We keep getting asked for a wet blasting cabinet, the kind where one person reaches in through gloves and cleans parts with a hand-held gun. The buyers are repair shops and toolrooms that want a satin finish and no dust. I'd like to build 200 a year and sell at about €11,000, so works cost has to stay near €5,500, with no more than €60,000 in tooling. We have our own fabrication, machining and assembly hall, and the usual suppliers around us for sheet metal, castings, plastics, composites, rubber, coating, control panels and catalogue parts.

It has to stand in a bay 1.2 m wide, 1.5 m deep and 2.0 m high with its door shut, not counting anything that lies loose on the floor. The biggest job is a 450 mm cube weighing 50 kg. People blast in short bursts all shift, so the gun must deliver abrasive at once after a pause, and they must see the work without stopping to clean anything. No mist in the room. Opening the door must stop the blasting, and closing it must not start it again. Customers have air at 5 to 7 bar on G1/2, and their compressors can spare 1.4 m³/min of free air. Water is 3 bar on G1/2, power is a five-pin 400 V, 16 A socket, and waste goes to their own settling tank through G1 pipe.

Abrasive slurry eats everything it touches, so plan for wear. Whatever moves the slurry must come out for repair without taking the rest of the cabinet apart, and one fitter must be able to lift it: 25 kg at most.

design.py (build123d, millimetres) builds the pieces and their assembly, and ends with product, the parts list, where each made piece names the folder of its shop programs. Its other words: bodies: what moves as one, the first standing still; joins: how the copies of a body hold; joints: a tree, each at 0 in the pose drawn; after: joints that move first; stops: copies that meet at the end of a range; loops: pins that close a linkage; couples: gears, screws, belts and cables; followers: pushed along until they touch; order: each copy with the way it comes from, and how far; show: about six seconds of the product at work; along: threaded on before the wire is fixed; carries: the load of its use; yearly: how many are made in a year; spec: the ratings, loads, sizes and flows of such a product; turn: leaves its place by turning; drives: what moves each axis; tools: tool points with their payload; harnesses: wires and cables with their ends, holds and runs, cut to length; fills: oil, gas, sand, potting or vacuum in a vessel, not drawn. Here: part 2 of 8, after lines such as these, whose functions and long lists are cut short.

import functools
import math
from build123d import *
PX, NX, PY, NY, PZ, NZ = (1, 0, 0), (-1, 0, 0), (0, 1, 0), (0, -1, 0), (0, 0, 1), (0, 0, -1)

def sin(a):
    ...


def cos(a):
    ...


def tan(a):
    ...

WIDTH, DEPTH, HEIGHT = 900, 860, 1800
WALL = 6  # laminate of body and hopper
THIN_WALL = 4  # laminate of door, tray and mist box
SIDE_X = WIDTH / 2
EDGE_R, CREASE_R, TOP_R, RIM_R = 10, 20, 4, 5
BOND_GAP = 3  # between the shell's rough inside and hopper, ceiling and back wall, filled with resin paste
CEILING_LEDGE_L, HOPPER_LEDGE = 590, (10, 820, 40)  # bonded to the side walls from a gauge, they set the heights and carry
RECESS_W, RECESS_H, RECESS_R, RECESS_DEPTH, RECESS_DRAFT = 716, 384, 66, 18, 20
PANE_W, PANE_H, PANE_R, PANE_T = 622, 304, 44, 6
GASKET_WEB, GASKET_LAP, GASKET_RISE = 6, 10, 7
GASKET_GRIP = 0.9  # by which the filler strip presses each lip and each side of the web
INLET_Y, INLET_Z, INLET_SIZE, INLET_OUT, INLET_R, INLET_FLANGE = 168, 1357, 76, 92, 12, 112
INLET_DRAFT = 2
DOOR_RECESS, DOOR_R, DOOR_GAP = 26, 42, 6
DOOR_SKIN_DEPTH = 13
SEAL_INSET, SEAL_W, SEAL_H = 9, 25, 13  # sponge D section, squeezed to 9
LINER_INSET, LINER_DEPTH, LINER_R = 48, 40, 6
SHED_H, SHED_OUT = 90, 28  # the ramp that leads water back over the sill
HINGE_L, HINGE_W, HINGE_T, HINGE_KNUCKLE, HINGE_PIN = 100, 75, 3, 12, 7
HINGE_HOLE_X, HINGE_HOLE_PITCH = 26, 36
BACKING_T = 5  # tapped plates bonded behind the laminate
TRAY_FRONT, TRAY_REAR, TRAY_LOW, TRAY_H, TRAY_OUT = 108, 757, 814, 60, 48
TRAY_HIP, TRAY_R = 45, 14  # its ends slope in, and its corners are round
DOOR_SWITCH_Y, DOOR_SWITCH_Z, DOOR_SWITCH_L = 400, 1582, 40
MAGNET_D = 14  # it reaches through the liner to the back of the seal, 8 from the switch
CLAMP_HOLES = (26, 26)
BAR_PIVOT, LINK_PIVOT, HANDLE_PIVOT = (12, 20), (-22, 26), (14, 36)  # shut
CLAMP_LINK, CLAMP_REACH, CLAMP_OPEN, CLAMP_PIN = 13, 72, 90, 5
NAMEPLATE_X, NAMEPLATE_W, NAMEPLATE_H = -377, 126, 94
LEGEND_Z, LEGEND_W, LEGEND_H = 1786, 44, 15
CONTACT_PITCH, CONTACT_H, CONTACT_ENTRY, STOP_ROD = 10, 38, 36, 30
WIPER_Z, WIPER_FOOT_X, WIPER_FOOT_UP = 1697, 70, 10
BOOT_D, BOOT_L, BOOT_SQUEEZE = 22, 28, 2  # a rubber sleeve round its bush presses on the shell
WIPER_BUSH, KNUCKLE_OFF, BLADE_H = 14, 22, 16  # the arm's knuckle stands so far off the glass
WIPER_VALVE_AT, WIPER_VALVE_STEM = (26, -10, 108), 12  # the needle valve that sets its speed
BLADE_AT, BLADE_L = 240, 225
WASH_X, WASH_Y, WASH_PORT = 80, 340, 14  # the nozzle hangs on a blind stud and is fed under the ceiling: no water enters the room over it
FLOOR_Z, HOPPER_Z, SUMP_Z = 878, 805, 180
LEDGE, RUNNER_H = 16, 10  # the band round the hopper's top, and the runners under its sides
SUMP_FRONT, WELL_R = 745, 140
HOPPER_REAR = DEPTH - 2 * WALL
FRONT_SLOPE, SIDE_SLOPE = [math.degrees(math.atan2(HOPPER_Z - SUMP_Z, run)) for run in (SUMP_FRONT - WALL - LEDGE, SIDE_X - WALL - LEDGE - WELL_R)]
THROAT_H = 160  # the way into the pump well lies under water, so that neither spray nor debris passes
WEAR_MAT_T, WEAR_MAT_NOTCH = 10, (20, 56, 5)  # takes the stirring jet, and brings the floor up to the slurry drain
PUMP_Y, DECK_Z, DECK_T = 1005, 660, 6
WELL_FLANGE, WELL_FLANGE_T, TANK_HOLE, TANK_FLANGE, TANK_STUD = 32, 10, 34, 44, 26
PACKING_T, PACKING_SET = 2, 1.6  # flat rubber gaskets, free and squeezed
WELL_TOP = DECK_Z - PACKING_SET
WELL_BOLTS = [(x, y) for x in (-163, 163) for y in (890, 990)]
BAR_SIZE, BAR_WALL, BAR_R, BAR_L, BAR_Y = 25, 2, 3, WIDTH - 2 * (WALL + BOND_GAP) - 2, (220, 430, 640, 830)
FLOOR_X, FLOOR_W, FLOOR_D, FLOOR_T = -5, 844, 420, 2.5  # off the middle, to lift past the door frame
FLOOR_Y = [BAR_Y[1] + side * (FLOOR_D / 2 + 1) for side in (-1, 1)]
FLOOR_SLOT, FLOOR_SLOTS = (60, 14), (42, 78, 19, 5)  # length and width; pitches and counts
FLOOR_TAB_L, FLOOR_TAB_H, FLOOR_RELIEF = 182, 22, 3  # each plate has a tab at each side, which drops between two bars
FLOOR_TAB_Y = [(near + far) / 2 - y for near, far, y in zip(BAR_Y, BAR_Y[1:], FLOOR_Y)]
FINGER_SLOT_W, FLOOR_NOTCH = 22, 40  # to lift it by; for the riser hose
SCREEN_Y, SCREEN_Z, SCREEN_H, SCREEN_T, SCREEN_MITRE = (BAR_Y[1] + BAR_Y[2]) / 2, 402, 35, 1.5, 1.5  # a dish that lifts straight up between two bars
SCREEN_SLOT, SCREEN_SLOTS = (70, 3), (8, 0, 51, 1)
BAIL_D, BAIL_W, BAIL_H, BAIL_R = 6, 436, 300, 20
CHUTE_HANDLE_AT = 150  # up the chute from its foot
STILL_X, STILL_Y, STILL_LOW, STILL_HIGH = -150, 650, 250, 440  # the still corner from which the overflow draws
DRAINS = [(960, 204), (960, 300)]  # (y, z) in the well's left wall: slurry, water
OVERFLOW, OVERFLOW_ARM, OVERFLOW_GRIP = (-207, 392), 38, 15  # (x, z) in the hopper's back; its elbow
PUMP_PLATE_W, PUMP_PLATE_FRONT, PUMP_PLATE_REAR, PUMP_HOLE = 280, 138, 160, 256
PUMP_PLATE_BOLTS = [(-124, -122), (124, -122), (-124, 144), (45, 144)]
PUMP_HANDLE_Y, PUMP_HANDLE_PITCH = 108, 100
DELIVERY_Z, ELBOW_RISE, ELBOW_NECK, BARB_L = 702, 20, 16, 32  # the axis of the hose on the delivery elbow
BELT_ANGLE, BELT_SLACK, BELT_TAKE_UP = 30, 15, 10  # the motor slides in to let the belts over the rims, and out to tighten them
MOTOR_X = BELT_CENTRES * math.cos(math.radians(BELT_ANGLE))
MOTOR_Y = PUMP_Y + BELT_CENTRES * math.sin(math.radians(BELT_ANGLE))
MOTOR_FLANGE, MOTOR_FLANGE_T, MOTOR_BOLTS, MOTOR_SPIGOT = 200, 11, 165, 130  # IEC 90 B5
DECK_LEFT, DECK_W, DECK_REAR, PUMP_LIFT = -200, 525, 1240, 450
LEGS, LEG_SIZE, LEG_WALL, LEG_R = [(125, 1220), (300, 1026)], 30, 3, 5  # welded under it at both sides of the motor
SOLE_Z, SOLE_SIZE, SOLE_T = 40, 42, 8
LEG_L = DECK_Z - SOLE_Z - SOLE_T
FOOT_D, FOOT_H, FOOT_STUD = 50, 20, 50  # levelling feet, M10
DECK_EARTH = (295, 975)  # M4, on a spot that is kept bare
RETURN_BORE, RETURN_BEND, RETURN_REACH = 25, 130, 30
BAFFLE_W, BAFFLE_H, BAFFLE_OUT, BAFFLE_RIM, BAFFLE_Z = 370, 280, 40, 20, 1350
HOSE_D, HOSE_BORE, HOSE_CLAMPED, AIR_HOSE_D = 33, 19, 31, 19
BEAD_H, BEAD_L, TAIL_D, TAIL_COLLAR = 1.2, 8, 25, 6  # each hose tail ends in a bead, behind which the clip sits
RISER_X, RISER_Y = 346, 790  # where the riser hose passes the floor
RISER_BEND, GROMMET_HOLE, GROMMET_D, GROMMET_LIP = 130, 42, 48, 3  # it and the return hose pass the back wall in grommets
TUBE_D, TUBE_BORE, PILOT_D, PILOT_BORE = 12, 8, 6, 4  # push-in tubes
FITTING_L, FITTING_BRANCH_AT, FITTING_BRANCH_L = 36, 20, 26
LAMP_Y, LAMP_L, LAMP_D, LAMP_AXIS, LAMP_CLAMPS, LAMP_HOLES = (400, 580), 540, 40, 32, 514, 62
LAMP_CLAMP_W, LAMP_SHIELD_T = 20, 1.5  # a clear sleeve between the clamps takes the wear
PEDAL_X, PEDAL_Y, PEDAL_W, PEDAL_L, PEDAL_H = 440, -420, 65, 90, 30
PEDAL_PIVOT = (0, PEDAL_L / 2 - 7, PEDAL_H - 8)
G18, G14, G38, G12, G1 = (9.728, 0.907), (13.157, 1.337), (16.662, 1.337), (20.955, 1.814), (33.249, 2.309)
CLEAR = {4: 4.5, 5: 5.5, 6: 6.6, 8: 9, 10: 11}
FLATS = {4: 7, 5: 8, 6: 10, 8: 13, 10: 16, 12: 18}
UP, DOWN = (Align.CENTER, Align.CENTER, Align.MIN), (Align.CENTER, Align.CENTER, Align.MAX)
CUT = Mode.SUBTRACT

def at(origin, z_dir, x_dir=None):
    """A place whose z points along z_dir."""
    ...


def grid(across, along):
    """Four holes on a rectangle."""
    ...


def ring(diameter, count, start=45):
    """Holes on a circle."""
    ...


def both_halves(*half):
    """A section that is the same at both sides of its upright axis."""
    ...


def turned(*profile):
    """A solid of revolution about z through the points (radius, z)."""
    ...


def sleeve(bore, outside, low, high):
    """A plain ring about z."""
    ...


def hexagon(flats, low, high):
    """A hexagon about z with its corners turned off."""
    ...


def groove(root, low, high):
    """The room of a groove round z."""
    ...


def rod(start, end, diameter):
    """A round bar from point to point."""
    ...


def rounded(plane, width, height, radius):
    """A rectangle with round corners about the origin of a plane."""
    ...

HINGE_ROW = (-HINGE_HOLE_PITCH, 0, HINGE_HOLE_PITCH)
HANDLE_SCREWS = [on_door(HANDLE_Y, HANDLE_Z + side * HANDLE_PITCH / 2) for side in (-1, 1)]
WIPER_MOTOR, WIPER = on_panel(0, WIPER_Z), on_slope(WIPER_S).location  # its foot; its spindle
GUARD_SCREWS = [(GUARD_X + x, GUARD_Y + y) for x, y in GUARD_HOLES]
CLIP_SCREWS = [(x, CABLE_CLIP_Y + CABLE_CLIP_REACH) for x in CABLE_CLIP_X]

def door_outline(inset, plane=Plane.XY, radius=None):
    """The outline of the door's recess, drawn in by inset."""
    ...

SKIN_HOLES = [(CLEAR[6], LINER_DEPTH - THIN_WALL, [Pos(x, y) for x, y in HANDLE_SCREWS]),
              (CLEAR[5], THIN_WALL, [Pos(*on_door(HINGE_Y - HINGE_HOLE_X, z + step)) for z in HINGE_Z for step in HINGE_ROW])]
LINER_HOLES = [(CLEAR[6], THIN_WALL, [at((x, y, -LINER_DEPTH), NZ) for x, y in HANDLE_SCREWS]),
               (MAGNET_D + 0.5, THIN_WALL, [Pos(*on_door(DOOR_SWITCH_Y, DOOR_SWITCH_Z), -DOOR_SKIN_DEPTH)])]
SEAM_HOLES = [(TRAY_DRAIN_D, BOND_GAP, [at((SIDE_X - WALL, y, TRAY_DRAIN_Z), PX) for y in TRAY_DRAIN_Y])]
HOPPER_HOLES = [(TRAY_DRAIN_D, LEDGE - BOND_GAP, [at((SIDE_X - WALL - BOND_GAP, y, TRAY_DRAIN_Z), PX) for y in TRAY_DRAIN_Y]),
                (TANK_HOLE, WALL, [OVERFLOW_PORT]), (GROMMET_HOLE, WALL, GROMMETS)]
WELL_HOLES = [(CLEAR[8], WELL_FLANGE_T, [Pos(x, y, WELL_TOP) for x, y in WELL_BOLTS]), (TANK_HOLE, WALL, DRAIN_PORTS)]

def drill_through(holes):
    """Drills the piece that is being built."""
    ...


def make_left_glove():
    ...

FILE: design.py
def make_right_glove():
    with BuildPart() as glove:
        mirror(make_left_glove(), Plane.YZ)
    return glove.part


def make_band_clamp(diameter):
    """A worm-drive clip about z, drawn tight on that diameter."""
    with BuildPart() as clamp:
        add(sleeve(diameter, diameter + 1.2, -6, 6))
        with Locations(at((diameter / 2 + 4.2, 0, 0), NY)):
            add(turned((0, -8), (2, -8), (2, 7.4), (3.4, 7.4), (3.4, -8), (4, -8), (4, 8), (0, 8)))  # worm in its housing
            add(hexagon(7, 8, 12))
    return clamp.part


def make_air_inlet():
    foot = Plane.XY.offset(-WALL - THIN_WALL)
    with BuildPart() as inlet:
        extrude(rounded(Plane.XY.offset(-WALL), INLET_SIZE, INLET_SIZE, INLET_R), INLET_OUT + WALL, taper=INLET_DRAFT)
        extrude(rounded(foot, INLET_FLANGE, INLET_FLANGE, 26), THIN_WALL)  # bonding flange
        extrude(rounded(foot, INLET_SIZE - 2 * THIN_WALL, INLET_SIZE - 2 * THIN_WALL, INLET_R - THIN_WALL), INLET_OUT + WALL + THIN_WALL, taper=INLET_DRAFT, mode=CUT)
    return inlet.part


def tray_form(inset):
    """A trough against the wall x = 0, smaller by inset."""
    rise = TRAY_H - THIN_WALL
    with BuildPart() as form:
        for z in (2 * inset, rise, TRAY_H):
            short = max(1 - z / rise, 0)
            with BuildSketch(Plane((TRAY_OUT - inset - short * (TRAY_OUT - 3), 0, z))):
                RectangleRounded(2 * TRAY_OUT, TRAY_REAR - TRAY_FRONT - 2 * (inset + short * TRAY_HIP), TRAY_R - inset, align=(Align.MAX, Align.CENTER))
        loft(ruled=True)
        split(bisect_by=Plane.YZ)
    return form.part


def make_drip_tray():
    with BuildPart() as tray:
        add(tray_form(0))
        add(tray_form(THIN_WALL + 1), mode=CUT)
    return tray.part


def splash_hood(width, height, out, rim):
    """Open below, with a rim to bond it by."""
    low = (Align.CENTER, Align.MIN, Align.MIN)
    with BuildPart() as hood:
        Box(width, height, out, align=low)
        fillet(hood.edges().filter_by(lambda e: e.center().Y > 1 and e.center().Z > 1), 2 * THIN_WALL)
        Box(width + 2 * rim, height + rim, THIN_WALL, align=low)
        fillet(hood.edges().filter_by(Axis.Z).group_by(Axis.Y)[-1], rim + 2 * THIN_WALL)
        with BuildPart(mode=CUT) as room:
            Box(width - 2 * THIN_WALL, height - THIN_WALL, out - THIN_WALL, align=low)
            fillet(room.edges().filter_by(lambda e: e.center().Y > 1 and e.center().Z > 1), THIN_WALL)
    return hood.part


def make_vent_baffle():  # keeps the jet out of the vent
    return splash_hood(BAFFLE_W, BAFFLE_H, BAFFLE_OUT, BAFFLE_RIM)


def make_inlet_baffle():  # keeps the spray out of the air inlet
    return splash_hood(INLET_SIZE, (INLET_FLANGE + INLET_SIZE) / 2, BAFFLE_OUT, (INLET_FLANGE - INLET_SIZE) / 2)


def make_window_pane():
    with BuildPart() as pane:
        extrude(rounded(Plane.XY, PANE_W, PANE_H, PANE_R), PANE_T / 2, both=True)
    return pane.part


def make_window_gasket():
    def edge(more):
        return rounded(Plane.XY, PANE_W + 2 * more, PANE_H + 2 * more, PANE_R + more)

    with BuildPart() as gasket:
        extrude(edge(GASKET_WEB + GASKET_LAP + 2), PANE_T / 2 + GASKET_RISE, both=True)
        extrude(edge(-GASKET_LAP), PANE_T / 2 + GASKET_RISE, both=True, mode=CUT)
        fillet(gasket.edges().group_by(Axis.Z)[0] + gasket.edges().group_by(Axis.Z)[-1], GASKET_RISE - 0.5)
        extrude(edge(30) - edge(GASKET_WEB + GASKET_GRIP), WALL / 2 - GASKET_GRIP, both=True, mode=CUT)  # groove for the wall
        extrude(edge(-GASKET_GRIP), PANE_T / 2 - GASKET_GRIP, both=True, mode=CUT)  # groove for the pane
    return gasket.part


def make_nameplate():
    with BuildPart() as plate:
        extrude(rounded(Plane.XY, NAMEPLATE_W, NAMEPLATE_H, 3), 0.8)
    return plate.part


def make_legend_plate():
    with BuildPart() as plate:
        extrude(rounded(Plane.XY, LEGEND_W, LEGEND_H, 1.5), 0.8)
    return plate.part


# ---------------------------------------------------------------- door
def make_door_skin(holes=SKIN_HOLES):
    with BuildPart() as skin:
        extrude(door_outline(DOOR_GAP), DOOR_SKIN_DEPTH, dir=NZ)
        fillet(skin.edges().group_by(Axis.Z)[-1], RIM_R)
        extrude(door_outline(DOOR_GAP + WALL, Plane.XY.offset(-THIN_WALL)), DOOR_SKIN_DEPTH, dir=NZ, mode=CUT)
        with Locations(*[(x, y, -THIN_WALL) for x, y in HANDLE_SCREWS]):
            Cylinder(10, LINER_DEPTH - 2 * THIN_WALL, align=DOWN)  # bosses that reach the liner
        drill_through(holes)
    return skin.part


def liner_panel(inset):
    """The raised panel of the door's inside with its water shed, smaller by inset."""
    face = inset - LINER_DEPTH
    with BuildPart() as panel:
        extrude(door_outline(LINER_INSET + inset, Plane.XY.offset(-DOOR_SKIN_DEPTH), 2 * LINER_R - inset), LINER_DEPTH + SHED_OUT, dir=NZ)
        with BuildSketch(Plane.YZ) as side:
            Polygon((0, 0), (0, face - SHED_OUT), (LINER_INSET + 3 * LINER_R, face - SHED_OUT), (LINER_INSET + SHED_H, face), (HEIGHT, face), (HEIGHT, 0), align=None)
            fillet(side.vertices().filter_by(lambda v: 1 < v.X < HEIGHT - 1), CREASE_R)
        extrude(amount=DEPTH, both=True, mode=Mode.INTERSECT)
        walls = panel.faces().filter_by(lambda f: abs(f.normal_at().Z) < 0.01)
        fillet(walls.edges().filter_by(lambda e: e.bounding_box().max.Z < -DOOR_SKIN_DEPTH - 1), LINER_R - inset)
    return panel.part


def make_door_liner(holes=LINER_HOLES):
    with BuildPart() as liner:
        extrude(door_outline(DOOR_GAP, Plane.XY.offset(-DOOR_SKIN_DEPTH)), THIN_WALL, dir=NZ)
        add(liner_panel(0))
        add(liner_panel(THIN_WALL), mode=CUT)
        drill_through(holes)
    return liner.part


def make_door_seal():
    with BuildPart() as seal:
        extrude(door_outline(SEAL_INSET) - door_outline(SEAL_INSET + SEAL_W), SEAL_H, dir=NZ)
        fillet(seal.edges().group_by(Axis.Z)[0], 8)
    return seal.part


def make_bow_handle(pitch):
    half = pitch / 2
    with BuildPart() as handle:
        with BuildLine() as bow:
            FilletPolyline((0, -half, 0), (0, -half, 38), (0, half, 38), (0, half, 0), radius=16)
        with BuildSketch(Plane((0, -half, 0))):
            Circle(6)
        sweep(path=bow.wire())
        with Locations((0, -half), (0, half)):
            Hole(3, 14)
    return handle.part


def hinge_leaf(side, knuckles):
    step = HINGE_L / 5
    wide = HINGE_W / 2 - HINGE_KNUCKLE / 2 - 0.2
    with BuildPart() as leaf:
        with Locations((side * (HINGE_W - wide) / 2, 0, 0)):
            Box(wide, HINGE_L, HINGE_T, align=UP)
        fillet(leaf.edges().filter_by(Axis.Z).group_by(Axis.X)[-1 if side > 0 else 0], 4)
        for k in knuckles:
            with Locations((side * (HINGE_KNUCKLE / 4 + 0.1), k * step, 0)):
                Box(HINGE_KNUCKLE / 2 + 0.2, step - 0.1, HINGE_T, align=UP)
            with Locations(at((0, k * step, HINGE_KNUCKLE / 2), PY)):
                Cylinder(HINGE_KNUCKLE / 2, step - 0.1)
        with Locations(*[(side * HINGE_HOLE_X, y, HINGE_T) for y in HINGE_ROW]):
            CounterSinkHole(CLEAR[5] / 2, 5.6, counter_sink_angle=90)
    return leaf.part


def make_hinge_fixed_leaf():
    with BuildPart() as leaf:
        add(hinge_leaf(1, (-2, 0, 2)))
        with Locations(at((0, 0, HINGE_KNUCKLE / 2), PY)):
            Cylinder(HINGE_PIN / 2, HINGE_L + 1)
    return leaf.part


def make_hinge_moving_leaf():
    with BuildPart() as leaf:
        add(hinge_leaf(-1, (-1, 1)))
        with Locations(at((0, 0, HINGE_KNUCKLE / 2), PY)):
            Hole(HINGE_PIN / 2 + 0.03, HINGE_L)
    return leaf.part


def make_hinge_backing():
    with BuildPart() as plate:
        with BuildSketch():
            RectangleRounded(24, HINGE_L, 3)
            with Locations(*[(0, y) for y in HINGE_ROW]):
                Circle(2.5, mode=CUT)  # M5
        extrude(amount=BACKING_T)
    return plate.part


def make_clamp_backing():
    with BuildPart() as plate:
        with BuildSketch():
            RectangleRounded(44, 60, 3)
            with Locations(*grid(*CLAMP_HOLES)):
                Circle(2.5, mode=CUT)  # M5
        extrude(amount=BACKING_T)
    return plate.part


def heading(a, b):
    return math.degrees(math.atan2(b[1] - a[1], b[0] - a[0]))


def step_from(point, length, angle):
    return (point[0] + length * cos(angle), point[1] + length * sin(angle))


CLAMP_ARM = math.dist(HANDLE_PIVOT, LINK_PIVOT) - CLAMP_LINK  # the three pins lie in line just before it is shut
KNEE_PIN = step_from(HANDLE_PIVOT, CLAMP_ARM, heading(HANDLE_PIVOT, LINK_PIVOT))
OPEN_PIVOT = step_from(BAR_PIVOT, math.dist(BAR_PIVOT, HANDLE_PIVOT), heading(BAR_PIVOT, HANDLE_PIVOT) + CLAMP_OPEN)
OPEN_SPAN = math.dist(OPEN_PIVOT, LINK_PIVOT)
OPEN_ARM = heading(OPEN_PIVOT, LINK_PIVOT) - math.degrees(math.acos((CLAMP_ARM**2 + OPEN_SPAN**2 - CLAMP_LINK**2) / (2 * CLAMP_ARM * OPEN_SPAN)))
OPEN_KNEE = step_from(OPEN_PIVOT, CLAMP_ARM, OPEN_ARM)
HANDLE_LIFT = (heading(HANDLE_PIVOT, LINK_PIVOT) - OPEN_ARM) % 360
LINK_LIFT = heading(LINK_PIVOT, OPEN_KNEE) - heading(LINK_PIVOT, KNEE_PIN)
OVER_CENTRE = 4  # of the link, until the knee pin lands on the base
SHUT_KNEE = step_from(LINK_PIVOT, CLAMP_LINK, heading(LINK_PIVOT, KNEE_PIN) - OVER_CENTRE)


def handle_angle(knee):
    """At the handle's pivot, between the bar's pivot and the knee pin."""
    post = math.dist(BAR_PIVOT, HANDLE_PIVOT)
    return math.degrees(math.acos((post**2 + CLAMP_ARM**2 - math.dist(knee, BAR_PIVOT) ** 2) / (2 * post * CLAMP_ARM)))


CLAMP_SHUT = round(CLAMP_OPEN + HANDLE_LIFT + handle_angle(KNEE_PIN) - handle_angle(SHUT_KNEE), 2)  # the handle's swing on the bar


def clamp_pin(point, length, diameter=CLAMP_PIN):
    return rod((point[0], -length / 2, point[1]), (point[0], length / 2, point[1]), diameter)


def make_clamp_base():
    stop = SHUT_KNEE[1] - CLAMP_PIN / 2
    with BuildPart() as base:
        with BuildSketch(Plane.XZ) as cheek:
            Polygon((-20, 0), (20, 0), (20, 26), (5, 26), (1, 15), (-7, 15), (-7, stop), (-14, stop), (-16, 32), (-28, 32), (-28, 18), align=None)
            fillet(cheek.vertices().filter_by(lambda v: v.Y > 20 and abs(v.X) > 15), 4)
        extrude(amount=5.6, both=True)
        extrude(rounded(Plane.XY, 40, 40, 4), 2.5)
        with Locations((0, 0, 2.5)):
            Box(60, 6.2, 40, align=UP, mode=CUT)
        add([clamp_pin(BAR_PIVOT, 11.2), clamp_pin(LINK_PIVOT, 11.2)])
        with Locations(*grid(*CLAMP_HOLES)):
            Hole(CLEAR[5] / 2, 3)
    return base.part


def make_clamp_bar():
    with BuildPart() as bar:
        with BuildSketch(Plane.XZ) as side:
            Polygon((6, 14), (18, 14), (28, 28), (CLAMP_REACH + 12, 28), (CLAMP_REACH + 12, 42), (6, 42), align=None)
            fillet(side.vertices(), 5)
        extrude(amount=3, both=True)
        add([clamp_pin(point, 8, CLAMP_PIN + 0.1) for point in (BAR_PIVOT, HANDLE_PIVOT)], mode=CUT)
        with Locations((CLAMP_REACH, 0, 0)):
            add(turned((0, 0), (7, 0), (7, 6), (4, 9), (4, 26), (10, 26), (10, 28), (4, 28), (4, 42), (10, 42), (10, 44), (4, 44), (4, 52), (0, 52)))  # spindle, pad and washers
            add([hexagon(13, 21, 26), hexagon(13, 44, 49)])
    return bar.part


def make_clamp_handle():
    with BuildPart() as handle:
        with BuildSketch(Plane.XZ) as side:
            Polygon((20, 30), (20, 42), (-60, 41), (-60, 29), (-30, 29), (-12, 23), align=None)
            fillet(side.vertices().filter_by(lambda v: v.X > -50), 5)
        extrude(amount=8.2, both=True)
        with Locations((-5, 0, 30)):
            Box(60, 11.4, 40, mode=CUT)
        with BuildSketch():
            with Locations((-52, -7.5), (-52, 7.5)):
                Rectangle(24, 10)
        extrude(amount=50, mode=CUT)  # the cheeks close into the tang
        add([clamp_pin(HANDLE_PIVOT, 19), clamp_pin(KNEE_PIN, 19)])
    return handle.part


def make_clamp_grip():
    with BuildPart() as grip:
        with Locations((-63, 0, 35)):
            Box(46, 22, 18)
        fillet(grip.edges(), 8)
        with Locations((-50, 0, 35.5)):
            Box(20, 5, 13, mode=CUT)
    return grip.part


def make_clamp_link():
    with BuildPart() as link:
        with BuildSketch(Plane.XZ):
            SlotCenterPoint(step_from(LINK_PIVOT, CLAMP_LINK / 2, heading(LINK_PIVOT, KNEE_PIN)), KNEE_PIN, 10)
            with Locations(LINK_PIVOT, KNEE_PIN):
                Circle(CLAMP_PIN / 2 + 0.05, mode=CUT)
        extrude(amount=3, both=True)
    return link.part


def make_door_switch():
    """Sealed, with nothing that moves outside it; the door's seal closes over its flat head."""
    with BuildPart() as switch:
        add(turned((0, -DOOR_SWITCH_L), (5.5, -DOOR_SWITCH_L), (5.5, -22), (6, -22), (6, 0), (8.5, 0), (7.5, 1), (0, 1)))
    return switch.part


def make_door_magnet():  # bonded to the skin, under the door's seal
    with BuildPart() as magnet:
        Cylinder(MAGNET_D / 2, DOOR_SKIN_DEPTH, align=DOWN)
    return magnet.part


# ---------------------------------------------------------------- control panel
def make_lock_nut(thread, flats, height):
    with BuildPart() as nut:
        add(hexagon(flats, 0, height))
        Hole(thread / 2, height)
    return nut.part


def make_regulator():
    with BuildPart() as body:
        add(turned((0, -WALL), (21, -WALL), (21, 14), (19, 16), (17, 44), (6, 44), (6, 60), (0, 60)))  # bonnet, M42 x 1.5
        extrude(rounded(Plane.XY.offset(-WALL), 70, 70, 14), -72)
        with Locations(at((-35, 0, -52), NX), at((35, 0, -52), PX)):
            Hole(G12[0] / 2, 15)
            Hole(6.5, 35)
        with Locations((0, 0, -WALL - 72)):
            Hole(G14[0] / 2, 12)  # gauge port
            Hole(1.5, 26)
    return body.part


def make_regulator_knob():
    with BuildPart() as knob:
        add(turned((6.05, 44.1), (21, 44.1), (21, 52), (20, 78), (17, 81), (0, 81), (0, 60.1), (6.05, 60.1)))
        with Locations(*[(x, y, 54) for x, y in ring(43, 12)]):
            Cylinder(2.5, 30, align=UP, mode=CUT)  # flutes
    return knob.part


def make_regulator_nut():
    with BuildPart() as nut:
        add(turned((21, 0), (27, 0), (27, 10), (25, 12), (21, 12)))
        with Locations(*[(x, y, 2) for x, y in ring(56, 12)]):
            Cylinder(2.5, 10, align=UP, mode=CUT)
    return nut.part


def make_gauge():
    with BuildPart() as case:
        add(turned((1, -40), (G18[0] / 2, -40), (G18[0] / 2, -20), (21, -20), (21, 0), (24.5, 0), (24.5, 10), (23, 12), (21, 12), (21, 9), (0.8, 9), (0.8, 0), (0, 0), (0, -22), (1, -22)))
    return case.part


def make_gauge_dial():
    with BuildPart() as dial:
        with BuildSketch(Plane.XY.offset(9)):
            Circle(20.9)
            Circle(1.5, mode=CUT)
            with PolarLocations(17.5, 11, -45, 270, endpoint=True):
                Rectangle(3.5, 0.6, mode=CUT)  # a tick for each bar
        extrude(amount=0.5)
    return dial.part


def make_gauge_pointer():
    with BuildPart() as pointer:
        with BuildSketch(Plane.XY.offset(10)):
            Circle(2.4)
            with Locations(Rot(0, 0, 225)):
                Polygon((-6, -1.2), (16, -0.3), (16, 0.3), (-6, 1.2), align=None)
        extrude(amount=0.6)
        Cylinder(0.75, 10, align=UP)  # arbor
    return pointer.part


def make_gauge_stirrup():  # draws the gauge against the panel
    with BuildPart() as stirrup:
        Box(14, 54, 18, align=DOWN)
        Box(14, 51, 16.5, align=DOWN, mode=CUT)
        Hole(5.25, 18)
    return stirrup.part


def make_stop_button():
    with BuildPart() as body:
        add(turned((3.1, -18), (11, -18), (11, 0), (14.5, 0), (14.5, 5), (13.5, 6), (8.1, 6), (8.1, -2), (3.1, -2)))
    return body.part


def make_stop_button_head():
    with BuildPart() as head:
        add(turned((0, -STOP_ROD), (3, -STOP_ROD), (3, 2), (8, 2), (8, 10), (17.5, 10), (17.5, 20), (0, 20)))
        fillet(head.edges().group_by(Axis.Z)[-1], 7)
    return head.part


def make_contact_block(count, forced=False):  # the fixing ring of a 22 mm device with its contacts
    with BuildPart() as block:
        Cylinder(14.5, 6, align=DOWN)
        extrude(rounded(Plane.XY.offset(-6), 30, 30, 2), -10)
        with Locations((0, 0, -16)):
            with GridLocations(CONTACT_PITCH, 0, count, 1):
                Box(CONTACT_PITCH - 0.3, CONTACT_H, 28, align=DOWN)
        Hole(11, 13)
        if forced:
            Hole(3.1, STOP_ROD)  # the button's rod drives the contacts open
        with Locations((0, 0, -CONTACT_ENTRY)):
            with GridLocations(CONTACT_PITCH, CONTACT_H, count, 2):
                Box(4.5, 12, 4.5, mode=CUT)  # wire entries
    return block.part


def make_twin_button():
    with BuildPart() as body:
        extrude(rounded(Plane.XY, 36, 62, 4), 18)
        Cylinder(11, 18, align=DOWN)
        for y in (-17, 17):
            extrude(rounded(Plane((0, y, 18)), 28.2, 22.2, 2), -9, mode=CUT)
    return body.part


def make_twin_button_key():
    with BuildPart() as key:
        extrude(rounded(Plane.XY.offset(12), 28, 22, 2), 9)
        fillet(key.edges().group_by(Axis.Z)[-1], 1)
    return key.part


def make_twin_button_lens():
    with BuildPart() as lens:
        extrude(rounded(Plane.XY.offset(18), 28, 9, 1), 2)
    return lens.part


def make_gland(thread, flats, cable):
    with BuildPart() as gland:
        add([hexagon(flats, 0, 5), hexagon(flats, 6.5, 15)])
        add(turned((0, -12), (thread / 2, -12), (thread / 2, 15), (0.48 * flats, 15), (0.48 * flats, 23), (0, 23)))
        fillet(gland.edges().group_by(Axis.Z)[-1], 4)
        Hole(cable / 2, 23)
    return gland.part


def make_panel_elbow():
    with BuildPart() as elbow:
        add(hexagon(15, 0, 5))
        add(turned((0, -20), (6, -20), (6, 5), (6.5, 5), (6.5, 19), (4.5, 21), (0, 21)))
        add(rod((0, 0, 13), (-20, 0, 13), 12))
        add([rod((-6, 0, 13), (-20, 0, 13), 6), rod((0, 0, 13), (-6, 0, 13), 3.5), rod((0, 0, -6), (0, 0, 16), 4), rod((0, 0, -20), (0, 0, -6), 6)], mode=CUT)
    return elbow.part


def make_foot_switch():
    with BuildPart() as base:
        extrude(rounded(Plane.XY, PEDAL_W, PEDAL_L + 24, 6), 3)
        with Locations((0, 1, 0)):
            Box(PEDAL_W - 7, PEDAL_L - 8, PEDAL_H - 11, align=UP)  # the switch's housing
        with Locations((0, PEDAL_PIVOT[1], 0)):
            Box(PEDAL_W - 5.2, 7, PEDAL_H - 4.8, align=UP)
        with Locations(at(PEDAL_PIVOT, PX)):
            Cylinder(2, PEDAL_W - 1)
        with Locations(at((0, PEDAL_L / 2 - 4, 10), PY)):
            add(sleeve(7, 12, 0, 16))  # cable gland
    return base.part


def make_foot_switch_pedal():
    with BuildPart() as pedal:
        extrude(rounded(Plane.XY.offset(PEDAL_H - 15), PEDAL_W, PEDAL_L, 5), 14)
        fillet(pedal.edges().group_by(Axis.Z)[-1], 2)
        with Locations((0, 2.5, PEDAL_H - 15)):
            Box(PEDAL_W - 5, PEDAL_L, 11, align=UP, mode=CUT)
        with Locations(*[(0, 7.5 * k - 11, PEDAL_H - 1.5) for k in range(-3, 4)]):
            Box(PEDAL_W - 14, 2.5, 1.5, align=UP)  # grip ribs
        with Locations(at(PEDAL_PIVOT, PX)):
            Hole(2.05, PEDAL_W)
    return pedal.part


# ---------------------------------------------------------------- wiper, wash and lamps
def make_wiper_motor():
    """An air motor: a double piston with a rack in the barrel rocks a sector on the spindle."""
    with BuildPart() as motor:
        add(rod((-60, 30, 66), (60, 30, 66), 42))  # barrel
        for side in (-1, 1):
            with Locations(at((side * 58, 30, 66), (side, 0, 0))):
                add(turned((0, 0), (24, 0), (24, 12), (17, 18), (0, 18)))  # end cap
                with Locations(*ring(48, 4)):
                    add(turned((0, -5), (5.5, -5), (5.5, 11), (3.5, 11), (3.5, 14), (0, 14)))  # its lugs and screws
        extrude(rounded(Plane((0, 2, 44)), 80, 46, 14), 46)  # sector case
        extrude(rounded(Plane((0, 6, 90)), 72, 50, 8), 14)  # reversing valve
        with Locations(*[(x, y + 6, 104) for x, y in grid(58, 36)[:2] + grid(58, 36)[3:]]):
            Cylinder(3.5, 2.5, align=UP)
        with Locations(WIPER_VALVE_AT):
            Cylinder(6, 4, align=DOWN)
            Hole(3, WIPER_VALVE_STEM + 2)  # M6
        add([rod((-10, 18, 104), (-10, 18, 116), 15), rod((-10, 18, 109), (-10, 46, 109), 8), rod((-10, 46, 109), (-10, 68, 109), 11)])  # exhaust silencer
        with Locations(at((40, -7, 76), PX)):
            add([hexagon(14, 0, 8), sleeve(4, 12, 8, 26)])  # push-in air inlet
        add(Pos(0, WIPER_FOOT_UP) * turned((0, 0), (12, 0), (14, 44), (0, 44)))  # neck
        extrude(rounded(Plane((0, WIPER_FOOT_UP, 0)), 2 * WIPER_FOOT_X + 26, 26, 4), 5)  # foot
        with Locations(*[(side * WIPER_FOOT_X, WIPER_FOOT_UP) for side in (-1, 1)]):
            Hole(CLEAR[6] / 2, 5)
        with Locations(WIPER_MOTOR.inverse() * WIPER):
            add(turned((0, -30), (WIPER_BUSH / 2, -30), (WIPER_BUSH / 2, BOOT_L), (13, BOOT_L), (13, 62), (0, 62)))  # spindle boss and bush
            Hole(4.03, 80)
    return motor.part


def make_wiper_boot():
    with BuildPart() as boot:
        add(sleeve(WIPER_BUSH - 0.5, BOOT_D, -BOOT_SQUEEZE, BOOT_L))  # stretched over the bush
    return boot.part


def make_wiper_valve_knob():
    with BuildPart() as knob:
        add(turned((0, -WIPER_VALVE_STEM), (3, 3 - WIPER_VALVE_STEM), (3, 1), (10, 1), (10, 9), (8, 11), (0, 11)))
        with Locations(*[(x, y, 1) for x, y in ring(21, 16)]):
            Cylinder(1.1, 10, align=UP, mode=CUT)  # flutes
    return knob.part


WIPER_REACH = RECESS_DEPTH + WALL + KNUCKLE_OFF


def wiper_seat(play):
    """The spindle's end with its two flats."""
    with BuildSketch() as seat:
        Circle(4 + play)
        Rectangle(6 + 2 * play, 10, mode=Mode.INTERSECT)
    return seat.sketch


def make_wiper_spindle():
    with BuildPart() as spindle:
        add(rod((0, 0, 8 - WIPER_REACH), (0, 0, 79.9), 8))
        extrude(Pos(0, 0, 8 - WIPER_REACH) * wiper_seat(0), -14)
        add(rod((0, 0, -WIPER_REACH - 15), (0, 0, -WIPER_REACH - 6), 5))  # M5
    return spindle.part


def make_wiper_head():
    with BuildPart() as head:
        extrude(rounded(Plane.XY, 16, 18, 3), 8, both=True)
        add(rod((-11, 0, 0), (11, 0, 0), 5))  # knuckle pin
        extrude(wiper_seat(0.02), 8, both=True, mode=CUT)
    return head.part


def make_wiper_arm():
    """Hangs along -y from its knuckle, parallel to the glass, which lies toward +z."""
    back = KNUCKLE_OFF - BLADE_H
    with BuildPart() as arm:
        with BuildSketch(Plane.YZ):
            SlotCenterPoint((-20, 0), (0, 0), 13)
        extrude(amount=10, both=True)  # channel over the spring
        with Locations((0, -4, 0)):
            Box(16.2, 30, 40, mode=CUT)
        add(rod((-10, 0, 0), (10, 0, 0), 5.1), mode=CUT)
        with BuildSketch(Plane.YZ):
            Polygon((-38, -2), (6 - BLADE_AT, -2), (6 - BLADE_AT, back), (-6 - BLADE_AT, back), (-6 - BLADE_AT, -5), (-38, -5), align=None)
        extrude(amount=3.5, both=True)
    return arm.part


def make_wiper_blade():
    with BuildPart() as blade:
        with BuildSketch(Plane.XZ):
            Polygon((0, 0), (-2.5, -8), (-4, -8), (-4, -BLADE_H), (4, -BLADE_H), (4, -8), (2.5, -8), align=None)
        extrude(amount=BLADE_L / 2, both=True)
    return blade.part


def make_wash_nozzle():
    inlet = (-FITTING_BRANCH_L, 0, -WASH_PORT)
    with BuildPart() as nozzle:
        with BuildLine() as neck:
            FilletPolyline((0, 0, 22), (0, 0, -92), (0, -62, -92), radius=25)
        with BuildSketch(Plane.XY.offset(22)):
            Circle(6)
        sweep(path=neck.wire())
        add(hexagon(17, -6, 0))
        with Locations(at((0, -62, -92), NY)):
            add(turned((1, 0), (3, 0), (3, -14), (9, -14), (9, 0), (4, 14), (1, 14)))
        with BuildSketch(Plane.XY.offset(22)):
            Circle(3)
        sweep(path=neck.wire(), mode=CUT)
        add([rod((0, 0, 4 - WASH_PORT), (0, 0, 22), 8), rod((-4, 0, -WASH_PORT), inlet, PILOT_D + 5)])  # the stud is solid
        add(rod((0, 0, -WASH_PORT), inlet, PILOT_BORE), mode=CUT)
    return nozzle.part


def make_lamp():  # end caps and LED strip
    with BuildPart() as lamp:
        for side in (-1, 1):
            add(rod((side * (LAMP_L / 2 - 25), 0, LAMP_AXIS), (side * LAMP_L / 2, 0, LAMP_AXIS), LAMP_D))
        with Locations((0, 0, LAMP_AXIS)):
            Box(LAMP_L - 40, 22, 3)
    return lamp.part


def make_lamp_glass():
    with BuildPart() as tube:
        with Locations(at((0, 0, LAMP_AXIS), PX)):
            add(sleeve(LAMP_D - 8, LAMP_D, 25 - LAMP_L / 2, LAMP_L / 2 - 25))
    return tube.part


def make_lamp_shield():
    half, bore = (LAMP_CLAMPS - LAMP_CLAMP_W) / 2, LAMP_D + 0.2
    with BuildPart() as shield:
        with Locations(at((0, 0, LAMP_AXIS), PX)):
            add(sleeve(bore, bore + 2 * LAMP_SHIELD_T, -half, half))
    return shield.part


def make_lamp_clamp():
    with BuildPart() as clamp:
        Box(LAMP_CLAMP_W, LAMP_HOLES + 14, 2, align=UP)
        Box(LAMP_CLAMP_W, 20, 16, align=UP)
        with Locations(at((0, 0, LAMP_AXIS), PX)):
            Cylinder(LAMP_D / 2 + 1.5, LAMP_CLAMP_W)
            Hole(LAMP_D / 2, LAMP_CLAMP_W / 2)
        with Locations((0, -LAMP_HOLES / 2), (0, LAMP_HOLES / 2)):
            Hole(CLEAR[5] / 2, 2)
    return clamp.part


# ---------------------------------------------------------------- hopper and work floor
def hopper_section(z):
    """Half width and front edge of the hopper's inside at a height."""
    share = (z - SUMP_Z) / (HOPPER_Z - SUMP_Z)
    return WELL_R + share * (SIDE_X - WALL - LEDGE - WELL_R), SUMP_FRONT + share * (WALL + LEDGE - SUMP_FRONT)


def hopper_form(grow):
    """The room in the hopper (grow 0) or its outside (grow WALL)."""
    (low_half, low_front), (high_half, high_front) = hopper_section(SUMP_Z), hopper_section(HOPPER_Z)
    wider = grow * math.hypot(1, (high_half - low_half) / (HOPPER_Z - SUMP_Z))
    longer = grow * math.hypot(1, (high_front - low_front) / (HOPPER_Z - SUMP_Z))
    rear = HOPPER_REAR + grow
    with BuildPart() as form:
        for z in (SUMP_Z - grow, HOPPER_Z):
            half, front = hopper_section(z)
            with BuildSketch(Plane((0, rear, z))):
                Rectangle(2 * (half + wider), rear - front + longer, align=(Align.CENTER, Align.MAX))
        loft(ruled=True)
    return form.part


def band_outline(gap):
    """The shell's inside at the top of the hopper's slopes, less that gap at the sides and the front."""
    with BuildSketch(Plane((0, DEPTH - WALL, HOPPER_Z))) as outline:
        Rectangle(WIDTH - 2 * (WALL + gap), DEPTH - 2 * WALL - gap, align=(Align.CENTER, Align.MAX))
        fillet(outline.vertices().group_by(Axis.Y)[0], EDGE_R - WALL)
    return outline.sketch

def make_hopper(holes=HOPPER_HOLES):
    half, front = hopper_section(HOPPER_Z)
    back = (Align.CENTER, Align.MAX)
    with BuildPart() as hopper:
        add(hopper_form(WALL))
        extrude(band_outline(BOND_GAP), FLOOR_Z - HOPPER_Z)  # bonded to the shell; the floor lies on it
        with BuildSketch(Plane((0, HOPPER_REAR, HOPPER_Z))):
            Rectangle(2 * half, HOPPER_REAR - front, align=back)
        extrude(amount=FLOOR_Z - HOPPER_Z, mode=CUT)
        with BuildSketch(Plane((0, DEPTH - WALL, HOPPER_Z))):  # runners, which slide in on the ledges
            with GridLocations(2 * half + LEDGE - BOND_GAP, 0, 2, 1):
                Rectangle(LEDGE - BOND_GAP, HOPPER_LEDGE[1], align=back)
        extrude(amount=-RUNNER_H)
        add(hopper_form(0), mode=CUT)
        with Locations((0, DEPTH - WALL, SUMP_Z)):
            Box(2 * WELL_R, 2 * WALL, THROAT_H, align=UP, mode=CUT)  # throat to the pump well
        with Locations(*[(0, y, FLOOR_Z) for y in BAR_Y]):
            Box(WIDTH, BAR_SIZE + 1, BAR_SIZE, align=DOWN, mode=CUT)
        drill_through(holes)
    return hopper.part


def make_hopper_seam(holes=SEAM_HOLES):
    with BuildPart() as seam:
        extrude(band_outline(0) - band_outline(BOND_GAP), FLOOR_Z - HOPPER_Z, dir=PZ)
        drill_through(holes)
    return seam.part


CHUTE = Pos(0, 2 * SCREEN_Y - hopper_section(SCREEN_Z)[1], SCREEN_Z) * Rot(FRONT_SLOPE, 0, 0)
CHUTE_SEATS = [CHUTE * Pos(side * PUMP_HANDLE_PITCH / 2, CHUTE_HANDLE_AT) for side in (-1, 1)]
CHUTE_HOLES = [(CLEAR[6], WALL, CHUTE_SEATS)]


def make_return_chute(holes=CHUTE_HOLES):
    """It faces the hopper's front slope, so that all that falls through the floor runs into the screen.
    It lies on the side slopes, the screen keeps it against the back, and it lifts out to open the sump and the overflow's corner."""
    with BuildPart() as chute:
        with Locations(CHUTE):
            Box(WIDTH, DEPTH, WALL, align=(Align.CENTER, Align.MIN, Align.MAX))
        add(hopper_form(0), mode=Mode.INTERSECT)
        drill_through(holes)
    return chute.part


def make_stilling_baffle():
    """Water enters under its side and rises slowly to the overflow; the abrasive slides back down the hopper's wall."""
    corner = (Align.MAX, Align.MIN)
    with BuildPart() as baffle:
        for inset, mode in ((0, Mode.ADD), (THIN_WALL, CUT)):
            with BuildSketch(Plane((STILL_X - inset, STILL_Y + inset, STILL_LOW))) as outline:
                Rectangle(SIDE_X, DEPTH, align=corner)
                fillet(outline.vertices(), 3 * THIN_WALL - inset)
            extrude(amount=STILL_HIGH - STILL_LOW, mode=mode)
        add(hopper_form(0), mode=Mode.INTERSECT)
    return baffle.part


def well_outline(z, radius, reach):
    """Round behind the pump, and square for reach toward the hopper."""
    with BuildSketch(Plane((0, PUMP_Y, z))) as outline:
        Circle(radius)
        Rectangle(2 * radius, reach, align=(Align.CENTER, Align.MAX))
    return outline.sketch


def make_pump_well(holes=WELL_HOLES):
    reach, side = PUMP_Y - DEPTH + WALL, WELL_R + WALL
    with BuildPart() as well:
        extrude(well_outline(SUMP_Z - WALL, side, reach), WELL_TOP - SUMP_Z + WALL)
        with BuildSketch(Plane((0, DEPTH - WALL, WELL_TOP))):  # flange for the pump deck
            Rectangle(2 * (side + WELL_FLANGE), reach, align=(Align.CENTER, Align.MIN))
        extrude(amount=-WELL_FLANGE_T)
        with BuildSketch(Plane.XZ.offset(-DEPTH)):  # flange that is bonded to the hopper's back
            Polygon(*both_halves((side, SUMP_Z), (side + WELL_FLANGE, SUMP_Z + 3 * WELL_FLANGE), (side + WELL_FLANGE, WELL_TOP)), align=None)
        extrude(amount=WALL, dir=NY)
        extrude(well_outline(SUMP_Z, WELL_R, reach), WELL_TOP - SUMP_Z - WALL, mode=CUT)
        extrude(well_outline(WELL_TOP, WELL_R, reach - WELL_FLANGE_T), -WALL, mode=CUT)  # the pump goes down through here
        drill_through(holes)
    return well.part


def make_wear_mat():
    """About the pump's axis."""
    with BuildPart() as mat:
        with BuildSketch():
            Circle(WELL_R - 1)
            Rectangle(2 * (WELL_R - 1), PUMP_Y - SUMP_FRONT, align=(Align.CENTER, Align.MAX))
            with Locations((-WELL_R, DRAINS[0][0] - PUMP_Y)):
                RectangleRounded(*WEAR_MAT_NOTCH, mode=CUT)
        extrude(amount=WEAR_MAT_T)
    return mat.part


def make_deck_gasket():
    """About the pump's axis."""
    reach = PUMP_Y - DEPTH - 1
    with BuildPart() as gasket:
        with BuildSketch() as flat:
            Circle(WELL_R + WALL)
            Rectangle(2 * (WELL_R + WALL + WELL_FLANGE), 2 * reach, align=(Align.CENTER, Align.MAX))
            with Locations((0, -reach)):
                Rectangle(DECK_W, reach, align=(Align.CENTER, Align.MAX), mode=CUT)
            fillet(flat.vertices(), 5)
            Circle(PUMP_HOLE / 2 + 2, mode=CUT)
            with Locations(*[(x, y - PUMP_Y) for x, y in WELL_BOLTS]):
                Circle(CLEAR[8] / 2, mode=CUT)
        extrude(amount=PACKING_T)
    return gasket.part


def make_well_foot():
    with BuildPart() as foot:
        add(turned((95, 0), (125, 0), (125, WALL), (101, WALL), (92, SUMP_Z - WALL), (0, SUMP_Z - WALL), (0, SUMP_Z - 2 * WALL), (86, SUMP_Z - 2 * WALL)))
    return foot.part


def make_floor_bar():
    with BuildPart() as bar:
        with BuildSketch(Plane.YZ):
            RectangleRounded(BAR_SIZE, BAR_SIZE, BAR_R)
            RectangleRounded(BAR_SIZE - 2 * BAR_WALL, BAR_SIZE - 2 * BAR_WALL, BAR_R - BAR_WALL, mode=CUT)
        extrude(amount=BAR_L / 2, both=True)
    return bar.part


def floor_outline(rear):
    """What stays flat of the front or the rear floor plate."""
    hose_x, hose_y = RISER_X - FLOOR_X, RISER_Y - FLOOR_Y[1]
    slots = [place for place in GridLocations(*FLOOR_SLOTS) if not rear or (place.position - Vector(hose_x, hose_y)).length > FLOOR_NOTCH]
    with BuildSketch() as outline:
        RectangleRounded(FLOOR_W, FLOOR_D, 6)
        with Locations(*slots):
            SlotOverall(*FLOOR_SLOT, rotation=90, mode=CUT)  # the webs span from bar to bar
        with Locations((max(place.position.X for place in slots), 0)):
            SlotOverall(FLOOR_SLOT[0] + 2, FINGER_SLOT_W, rotation=90, mode=CUT)
        with Locations(*[(side * FLOOR_W / 2, FLOOR_TAB_Y[rear]) for side in (-1, 1)]):
            Rectangle(4 * FLOOR_T, FLOOR_TAB_L + 2 * FLOOR_RELIEF, mode=CUT)
        if rear:
            SlotCenterPoint((hose_x, FLOOR_D / 2), (hose_x, hose_y), FLOOR_NOTCH, mode=CUT)
    return outline.sketch


def make_floor_plate(rear=False):
    with BuildPart() as plate:
        extrude(floor_outline(rear), FLOOR_T)
        for side in (-1, 1):
            extrude(sheet_fold(Plane((side * FLOOR_W / 2, FLOOR_TAB_Y[rear], FLOOR_T), NZ, (0, side, 0)), FLOOR_TAB_H, FLOOR_T), FLOOR_TAB_L / 2, both=True)
    return plate.part


def make_rear_floor_plate():
    return make_floor_plate(rear=True)


SCREEN_L = 2 * (hopper_section(SCREEN_Z)[0] - 2 * SCREEN_T * tan(SIDE_SLOPE / 2))  # the dish's bottom, between its bends
SCREEN_W = 2 * (SCREEN_Y - hopper_section(SCREEN_Z)[1] - 2 * SCREEN_T * tan(FRONT_SLOPE / 2))
# Its four sides: where each bend begins (y outward), its length, its slope and that of its neighbours
SCREEN_SIDES = [(Rot(0, 0, turn + half_turn) * Pos(0, across / 2), along - 2 * SCREEN_MITRE, *slopes) for turn, across, along, *slopes in (
    (90, SCREEN_L, SCREEN_W, SIDE_SLOPE, FRONT_SLOPE), (0, SCREEN_W, SCREEN_L, FRONT_SLOPE, SIDE_SLOPE)) for half_turn in (0, 180)]


def screen_bottom():
    with BuildSketch() as bottom:
        Rectangle(SCREEN_L, SCREEN_W)
        with GridLocations(*SCREEN_SLOTS):
            SlotOverall(*SCREEN_SLOT, rotation=90, mode=CUT)
        with GridLocations(BAIL_W, 0, 2, 1):
            Circle(BAIL_D / 2 + 0.1, mode=CUT)
    return bottom.sketch


def screen_side(length, slope, neighbour):
    """A side of the dish, from the end of its bend along +y."""
    reach, wider = SCREEN_H / sin(slope) - 2 * SCREEN_T * tan(slope / 2), SCREEN_H / tan(neighbour)
    with BuildSketch() as side:
        Polygon(*both_halves((length / 2, 0), (length / 2 + wider, reach)), align=None)
    return side.sketch


def make_return_screen():
    """Its sides lie on the hopper's three slopes and on the chute."""
    with BuildPart() as screen:
        extrude(screen_bottom(), SCREEN_T)
        for edge, length, slope, neighbour in SCREEN_SIDES:
            axis = edge * Pos(0, 0, 2 * SCREEN_T)
            with BuildSketch(Plane(edge * Rot(90, 0, 0))):
                Rectangle(length, SCREEN_T, align=(Align.CENTER, Align.MIN))
            revolve(axis=axis.x_axis, revolution_arc=slope)
            extrude(axis * Rot(slope, 0, 0) * Pos(0, 0, -2 * SCREEN_T) * screen_side(length, slope, neighbour), SCREEN_T)
    return screen.part


def make_screen_bail():
    with BuildPart() as bail:
        with BuildLine(Plane.XZ) as bow:
            FilletPolyline(*both_halves((BAIL_W / 2, 0), (BAIL_W / 2, BAIL_H)), radius=BAIL_R)
        with BuildSketch(Plane((BAIL_W / 2, 0, 0))):
            Circle(BAIL_D / 2)
        sweep(path=bow.line)
    return bail.part


def make_tank_connector(wall):
    """Its flange presses the gasket on the wall's inside, at z = -wall."""
    seat = -wall - PACKING_SET
    with BuildPart() as connector:
        add(turned((12.5, seat - 5), (TANK_FLANGE / 2, seat - 5), (TANK_FLANGE / 2, seat), (G1[0] / 2, seat), (G1[0] / 2, TANK_STUD), (12.5, TANK_STUD)))
    return connector.part


def make_tank_gasket():
    with BuildPart() as gasket:
        add(sleeve(33.5, TANK_FLANGE, 0, PACKING_T))
    return gasket.part


def hose_tail(hose, start):
    """The beaded tail for a hose of that bore, about z."""
    neck, tip = hose / 2, start + BARB_L
    return turned((0, start), (neck, start), (neck, tip - BEAD_L), (neck + BEAD_H, tip - BEAD_L), (neck + BEAD_H, tip - BEAD_L + 2), (neck - 1, tip), (0, tip))


def make_mist_drain():
    with BuildPart() as drain:
        add([make_tank_connector(THIN_WALL), hose_tail(RETURN_BORE, TANK_STUD), rod((0, 0, 0), (0, 0, TANK_STUD), G1[0])])
        Hole(RETURN_BORE / 2 - 2.5, TANK_STUD + BARB_L)
    return drain.part


def make_overflow_elbow():
    """G1 sockets: one at z = 0, the other toward +x."""
    corner, outlet = (0, 0, OVERFLOW_ARM), (OVERFLOW_ARM, 0, OVERFLOW_ARM)
    with BuildPart() as elbow:
        with BuildLine() as way:
            FilletPolyline((0, 0, 0), corner, outlet, radius=OVERFLOW_ARM - OVERFLOW_GRIP - 1)
        with BuildSketch():
            Circle(21)
            Circle(13, mode=CUT)
        sweep(path=way.wire())
        with Locations(Pos(), at(outlet, PX)):
            Hole(G1[0] / 2, OVERFLOW_GRIP + 1)
    return elbow.part


def make_grommet():
    """It grips hopper and back wall together, and the hose; all its faces press."""
    bore, seat, rim, grip = HOSE_D / 2 - 0.3, GROMMET_HOLE / 2 + 0.3, GROMMET_D / 2, WALL - 0.3
    with BuildPart() as grommet:
        add(sleeve(2 * bore, 2 * rim, -grip - GROMMET_LIP, grip + GROMMET_LIP))
        fillet(grommet.edges().filter_by(GeomType.CIRCLE).group_by(SortBy.RADIUS)[-1], GROMMET_LIP - 1)
        add(groove(2 * seat, -grip, grip), mode=CUT)
    return grommet.part


VALVE_G1 = dict(thread=G1[0], bore=25, length=74, deep=16, flats=40, ball=35, stem=10, high=57, reach=115)
VALVE_G12 = dict(thread=G12[0], bore=15, length=55, deep=14.5, flats=26, ball=21, stem=8, high=44, reach=92)


def make_valve_body(thread, bore, length, deep, flats, ball, stem, high, reach):
    with BuildPart() as body:
        with Locations(Rot(0, 90, 0)):
            Cylinder(ball / 2 + 2.4, length - 2 * deep)
            add([hexagon(flats, -length / 2, deep + 1 - length / 2), hexagon(flats, length / 2 - deep - 1, length / 2)])
        Cylinder(stem / 2 + 3.5, 0.66 * high, align=UP)
        with Locations(at((-length / 2, 0, 0), NX), at((length / 2, 0, 0), PX)):
            Hole(thread / 2, deep)
            Hole(bore / 2, length / 2)
        Sphere(ball / 2 + 0.15, mode=CUT)
        Cylinder(stem / 2 + 0.1, high, align=UP, mode=CUT)
    return body.part


def make_valve_lever(thread, bore, length, deep, flats, ball, stem, high, reach):
    low, wide = 0.66 * high + 0.3, 1.6 * stem + 3
    with BuildPart() as lever:
        Sphere(ball / 2)
        Cylinder(stem / 2, low + 10, align=UP)
        with Locations(Rot(0, 90, 0)):
            Hole(bore / 2, ball)
        with BuildSketch(Plane.XZ):
            Polygon((-wide / 2, low), (wide, low), (wide + 14, high - 4), (reach, high - 4), (reach, high), (wide + 12, high), (wide - 2, low + 3), (-wide / 2, low + 3), align=None)
        extrude(amount=wide / 2, both=True)
        add(hexagon(1.6 * stem, low + 3, low + 8))
    return lever.part


PADLOCK_AT, PADLOCK_HOLE, VENT_HOLE = 38, 7, 3


def make_air_valve():
    """With a vent in its side, and a tab that takes a padlock when it is shut."""
    with BuildPart() as body:
        add(make_valve_body(**VALVE_G12))
        with BuildSketch(Plane.XY.offset(0.66 * VALVE_G12["high"])):
            SlotCenterPoint((0, -PADLOCK_AT / 2), (0, 0), 2 * PADLOCK_HOLE)
            Circle(VALVE_G12["stem"] / 2 + 1, mode=CUT)
            with Locations((0, -PADLOCK_AT)):
                Circle(PADLOCK_HOLE / 2, mode=CUT)
        extrude(amount=-2.5)
        add(rod((0, 0, 0), (0, VALVE_G12["ball"], 0), VENT_HOLE), mode=CUT)
    return body.part


def make_air_valve_lever():
    """Shut, the ball's side hole lets the machine's air out through the vent."""
    with BuildPart() as lever:
        add(make_valve_lever(**VALVE_G12))
        add(rod((0, 0, 0), (0, -VALVE_G12["ball"], 0), VENT_HOLE), mode=CUT)
        with Locations((PADLOCK_AT, 0)):
            Hole(PADLOCK_HOLE / 2, VALVE_G12["high"])
    return lever.part


# ---------------------------------------------------------------- slurry pump
def make_pump_deck():
    motor = step_from((MOTOR_X, MOTOR_Y - PUMP_Y), (BELT_TAKE_UP - BELT_SLACK) / 2, BELT_ANGLE)
    with BuildPart() as deck:
        with BuildSketch() as plate:
            with Locations((DECK_LEFT + DECK_W / 2, DEPTH + 1 - PUMP_Y)):
                Rectangle(DECK_W, DECK_REAR - DEPTH - 1, align=(Align.CENTER, Align.MIN))
            fillet(plate.vertices(), 12)
            Circle(PUMP_HOLE / 2, mode=CUT)
            with Locations(*[(x, y - PUMP_Y) for x, y in WELL_BOLTS]):
                Circle(CLEAR[8] / 2, mode=CUT)
            with Locations(*PUMP_PLATE_BOLTS):
                Circle(4, mode=CUT)  # M8
            with Locations(*[(x, y - PUMP_Y) for x, y in GUARD_SCREWS + CLIP_SCREWS]):
                Circle(3, mode=CUT)  # M6
            with Locations((DECK_EARTH[0], DECK_EARTH[1] - PUMP_Y)):
                Circle(2, mode=CUT)  # M4
            with Locations(motor):  # IEC 90 B5, slotted to tighten the belts
                SlotCenterToCenter(BELT_SLACK + BELT_TAKE_UP, MOTOR_SPIGOT + 1, rotation=BELT_ANGLE, mode=CUT)
                with Locations(*ring(MOTOR_BOLTS, 4)):
                    SlotCenterToCenter(BELT_SLACK + BELT_TAKE_UP, CLEAR[10], rotation=BELT_ANGLE, mode=CUT)
        extrude(amount=DECK_T)
    return deck.part


def make_deck_leg():
    with BuildPart() as leg:
        with BuildSketch():
            RectangleRounded(LEG_SIZE, LEG_SIZE, LEG_R)
            RectangleRounded(LEG_SIZE - 2 * LEG_WALL, LEG_SIZE - 2 * LEG_WALL, LEG_R - LEG_WALL, mode=CUT)
        extrude(amount=LEG_L)
    return leg.part


def make_leg_sole():
    with BuildPart() as sole:
        extrude(rounded(Plane.XY, SOLE_SIZE, SOLE_SIZE, LEG_R), SOLE_T)
        Hole(5, SOLE_T)  # M10
    return sole.part


def make_levelling_foot():
    with BuildPart() as foot:
        add(turned((0, 0), (FOOT_D / 2, 0), (FOOT_D / 2, 4), (8, FOOT_H - 8), (5, FOOT_H - 8), (5, FOOT_H + FOOT_STUD - 1), (4, FOOT_H + FOOT_STUD), (0, FOOT_H + FOOT_STUD)))
        add(hexagon(FLATS[8], FOOT_H - 8, FOOT_H))
    return foot.part


def pump_plate_outline(grow):
    """About the pump's axis; the corner toward the motor is cut off square to the belts."""
    half, front, rear = PUMP_PLATE_W / 2 + grow, PUMP_PLATE_FRONT + grow, PUMP_PLATE_REAR + grow
    with BuildSketch() as outline:
        Polygon((-half, -front), (half, -front), (half, half * tan(BELT_ANGLE / 2)), ((half - rear * sin(BELT_ANGLE)) / cos(BELT_ANGLE), rear), (-half, rear), align=None)
        fillet(outline.vertices(), 12 + grow)
    return outline.sketch
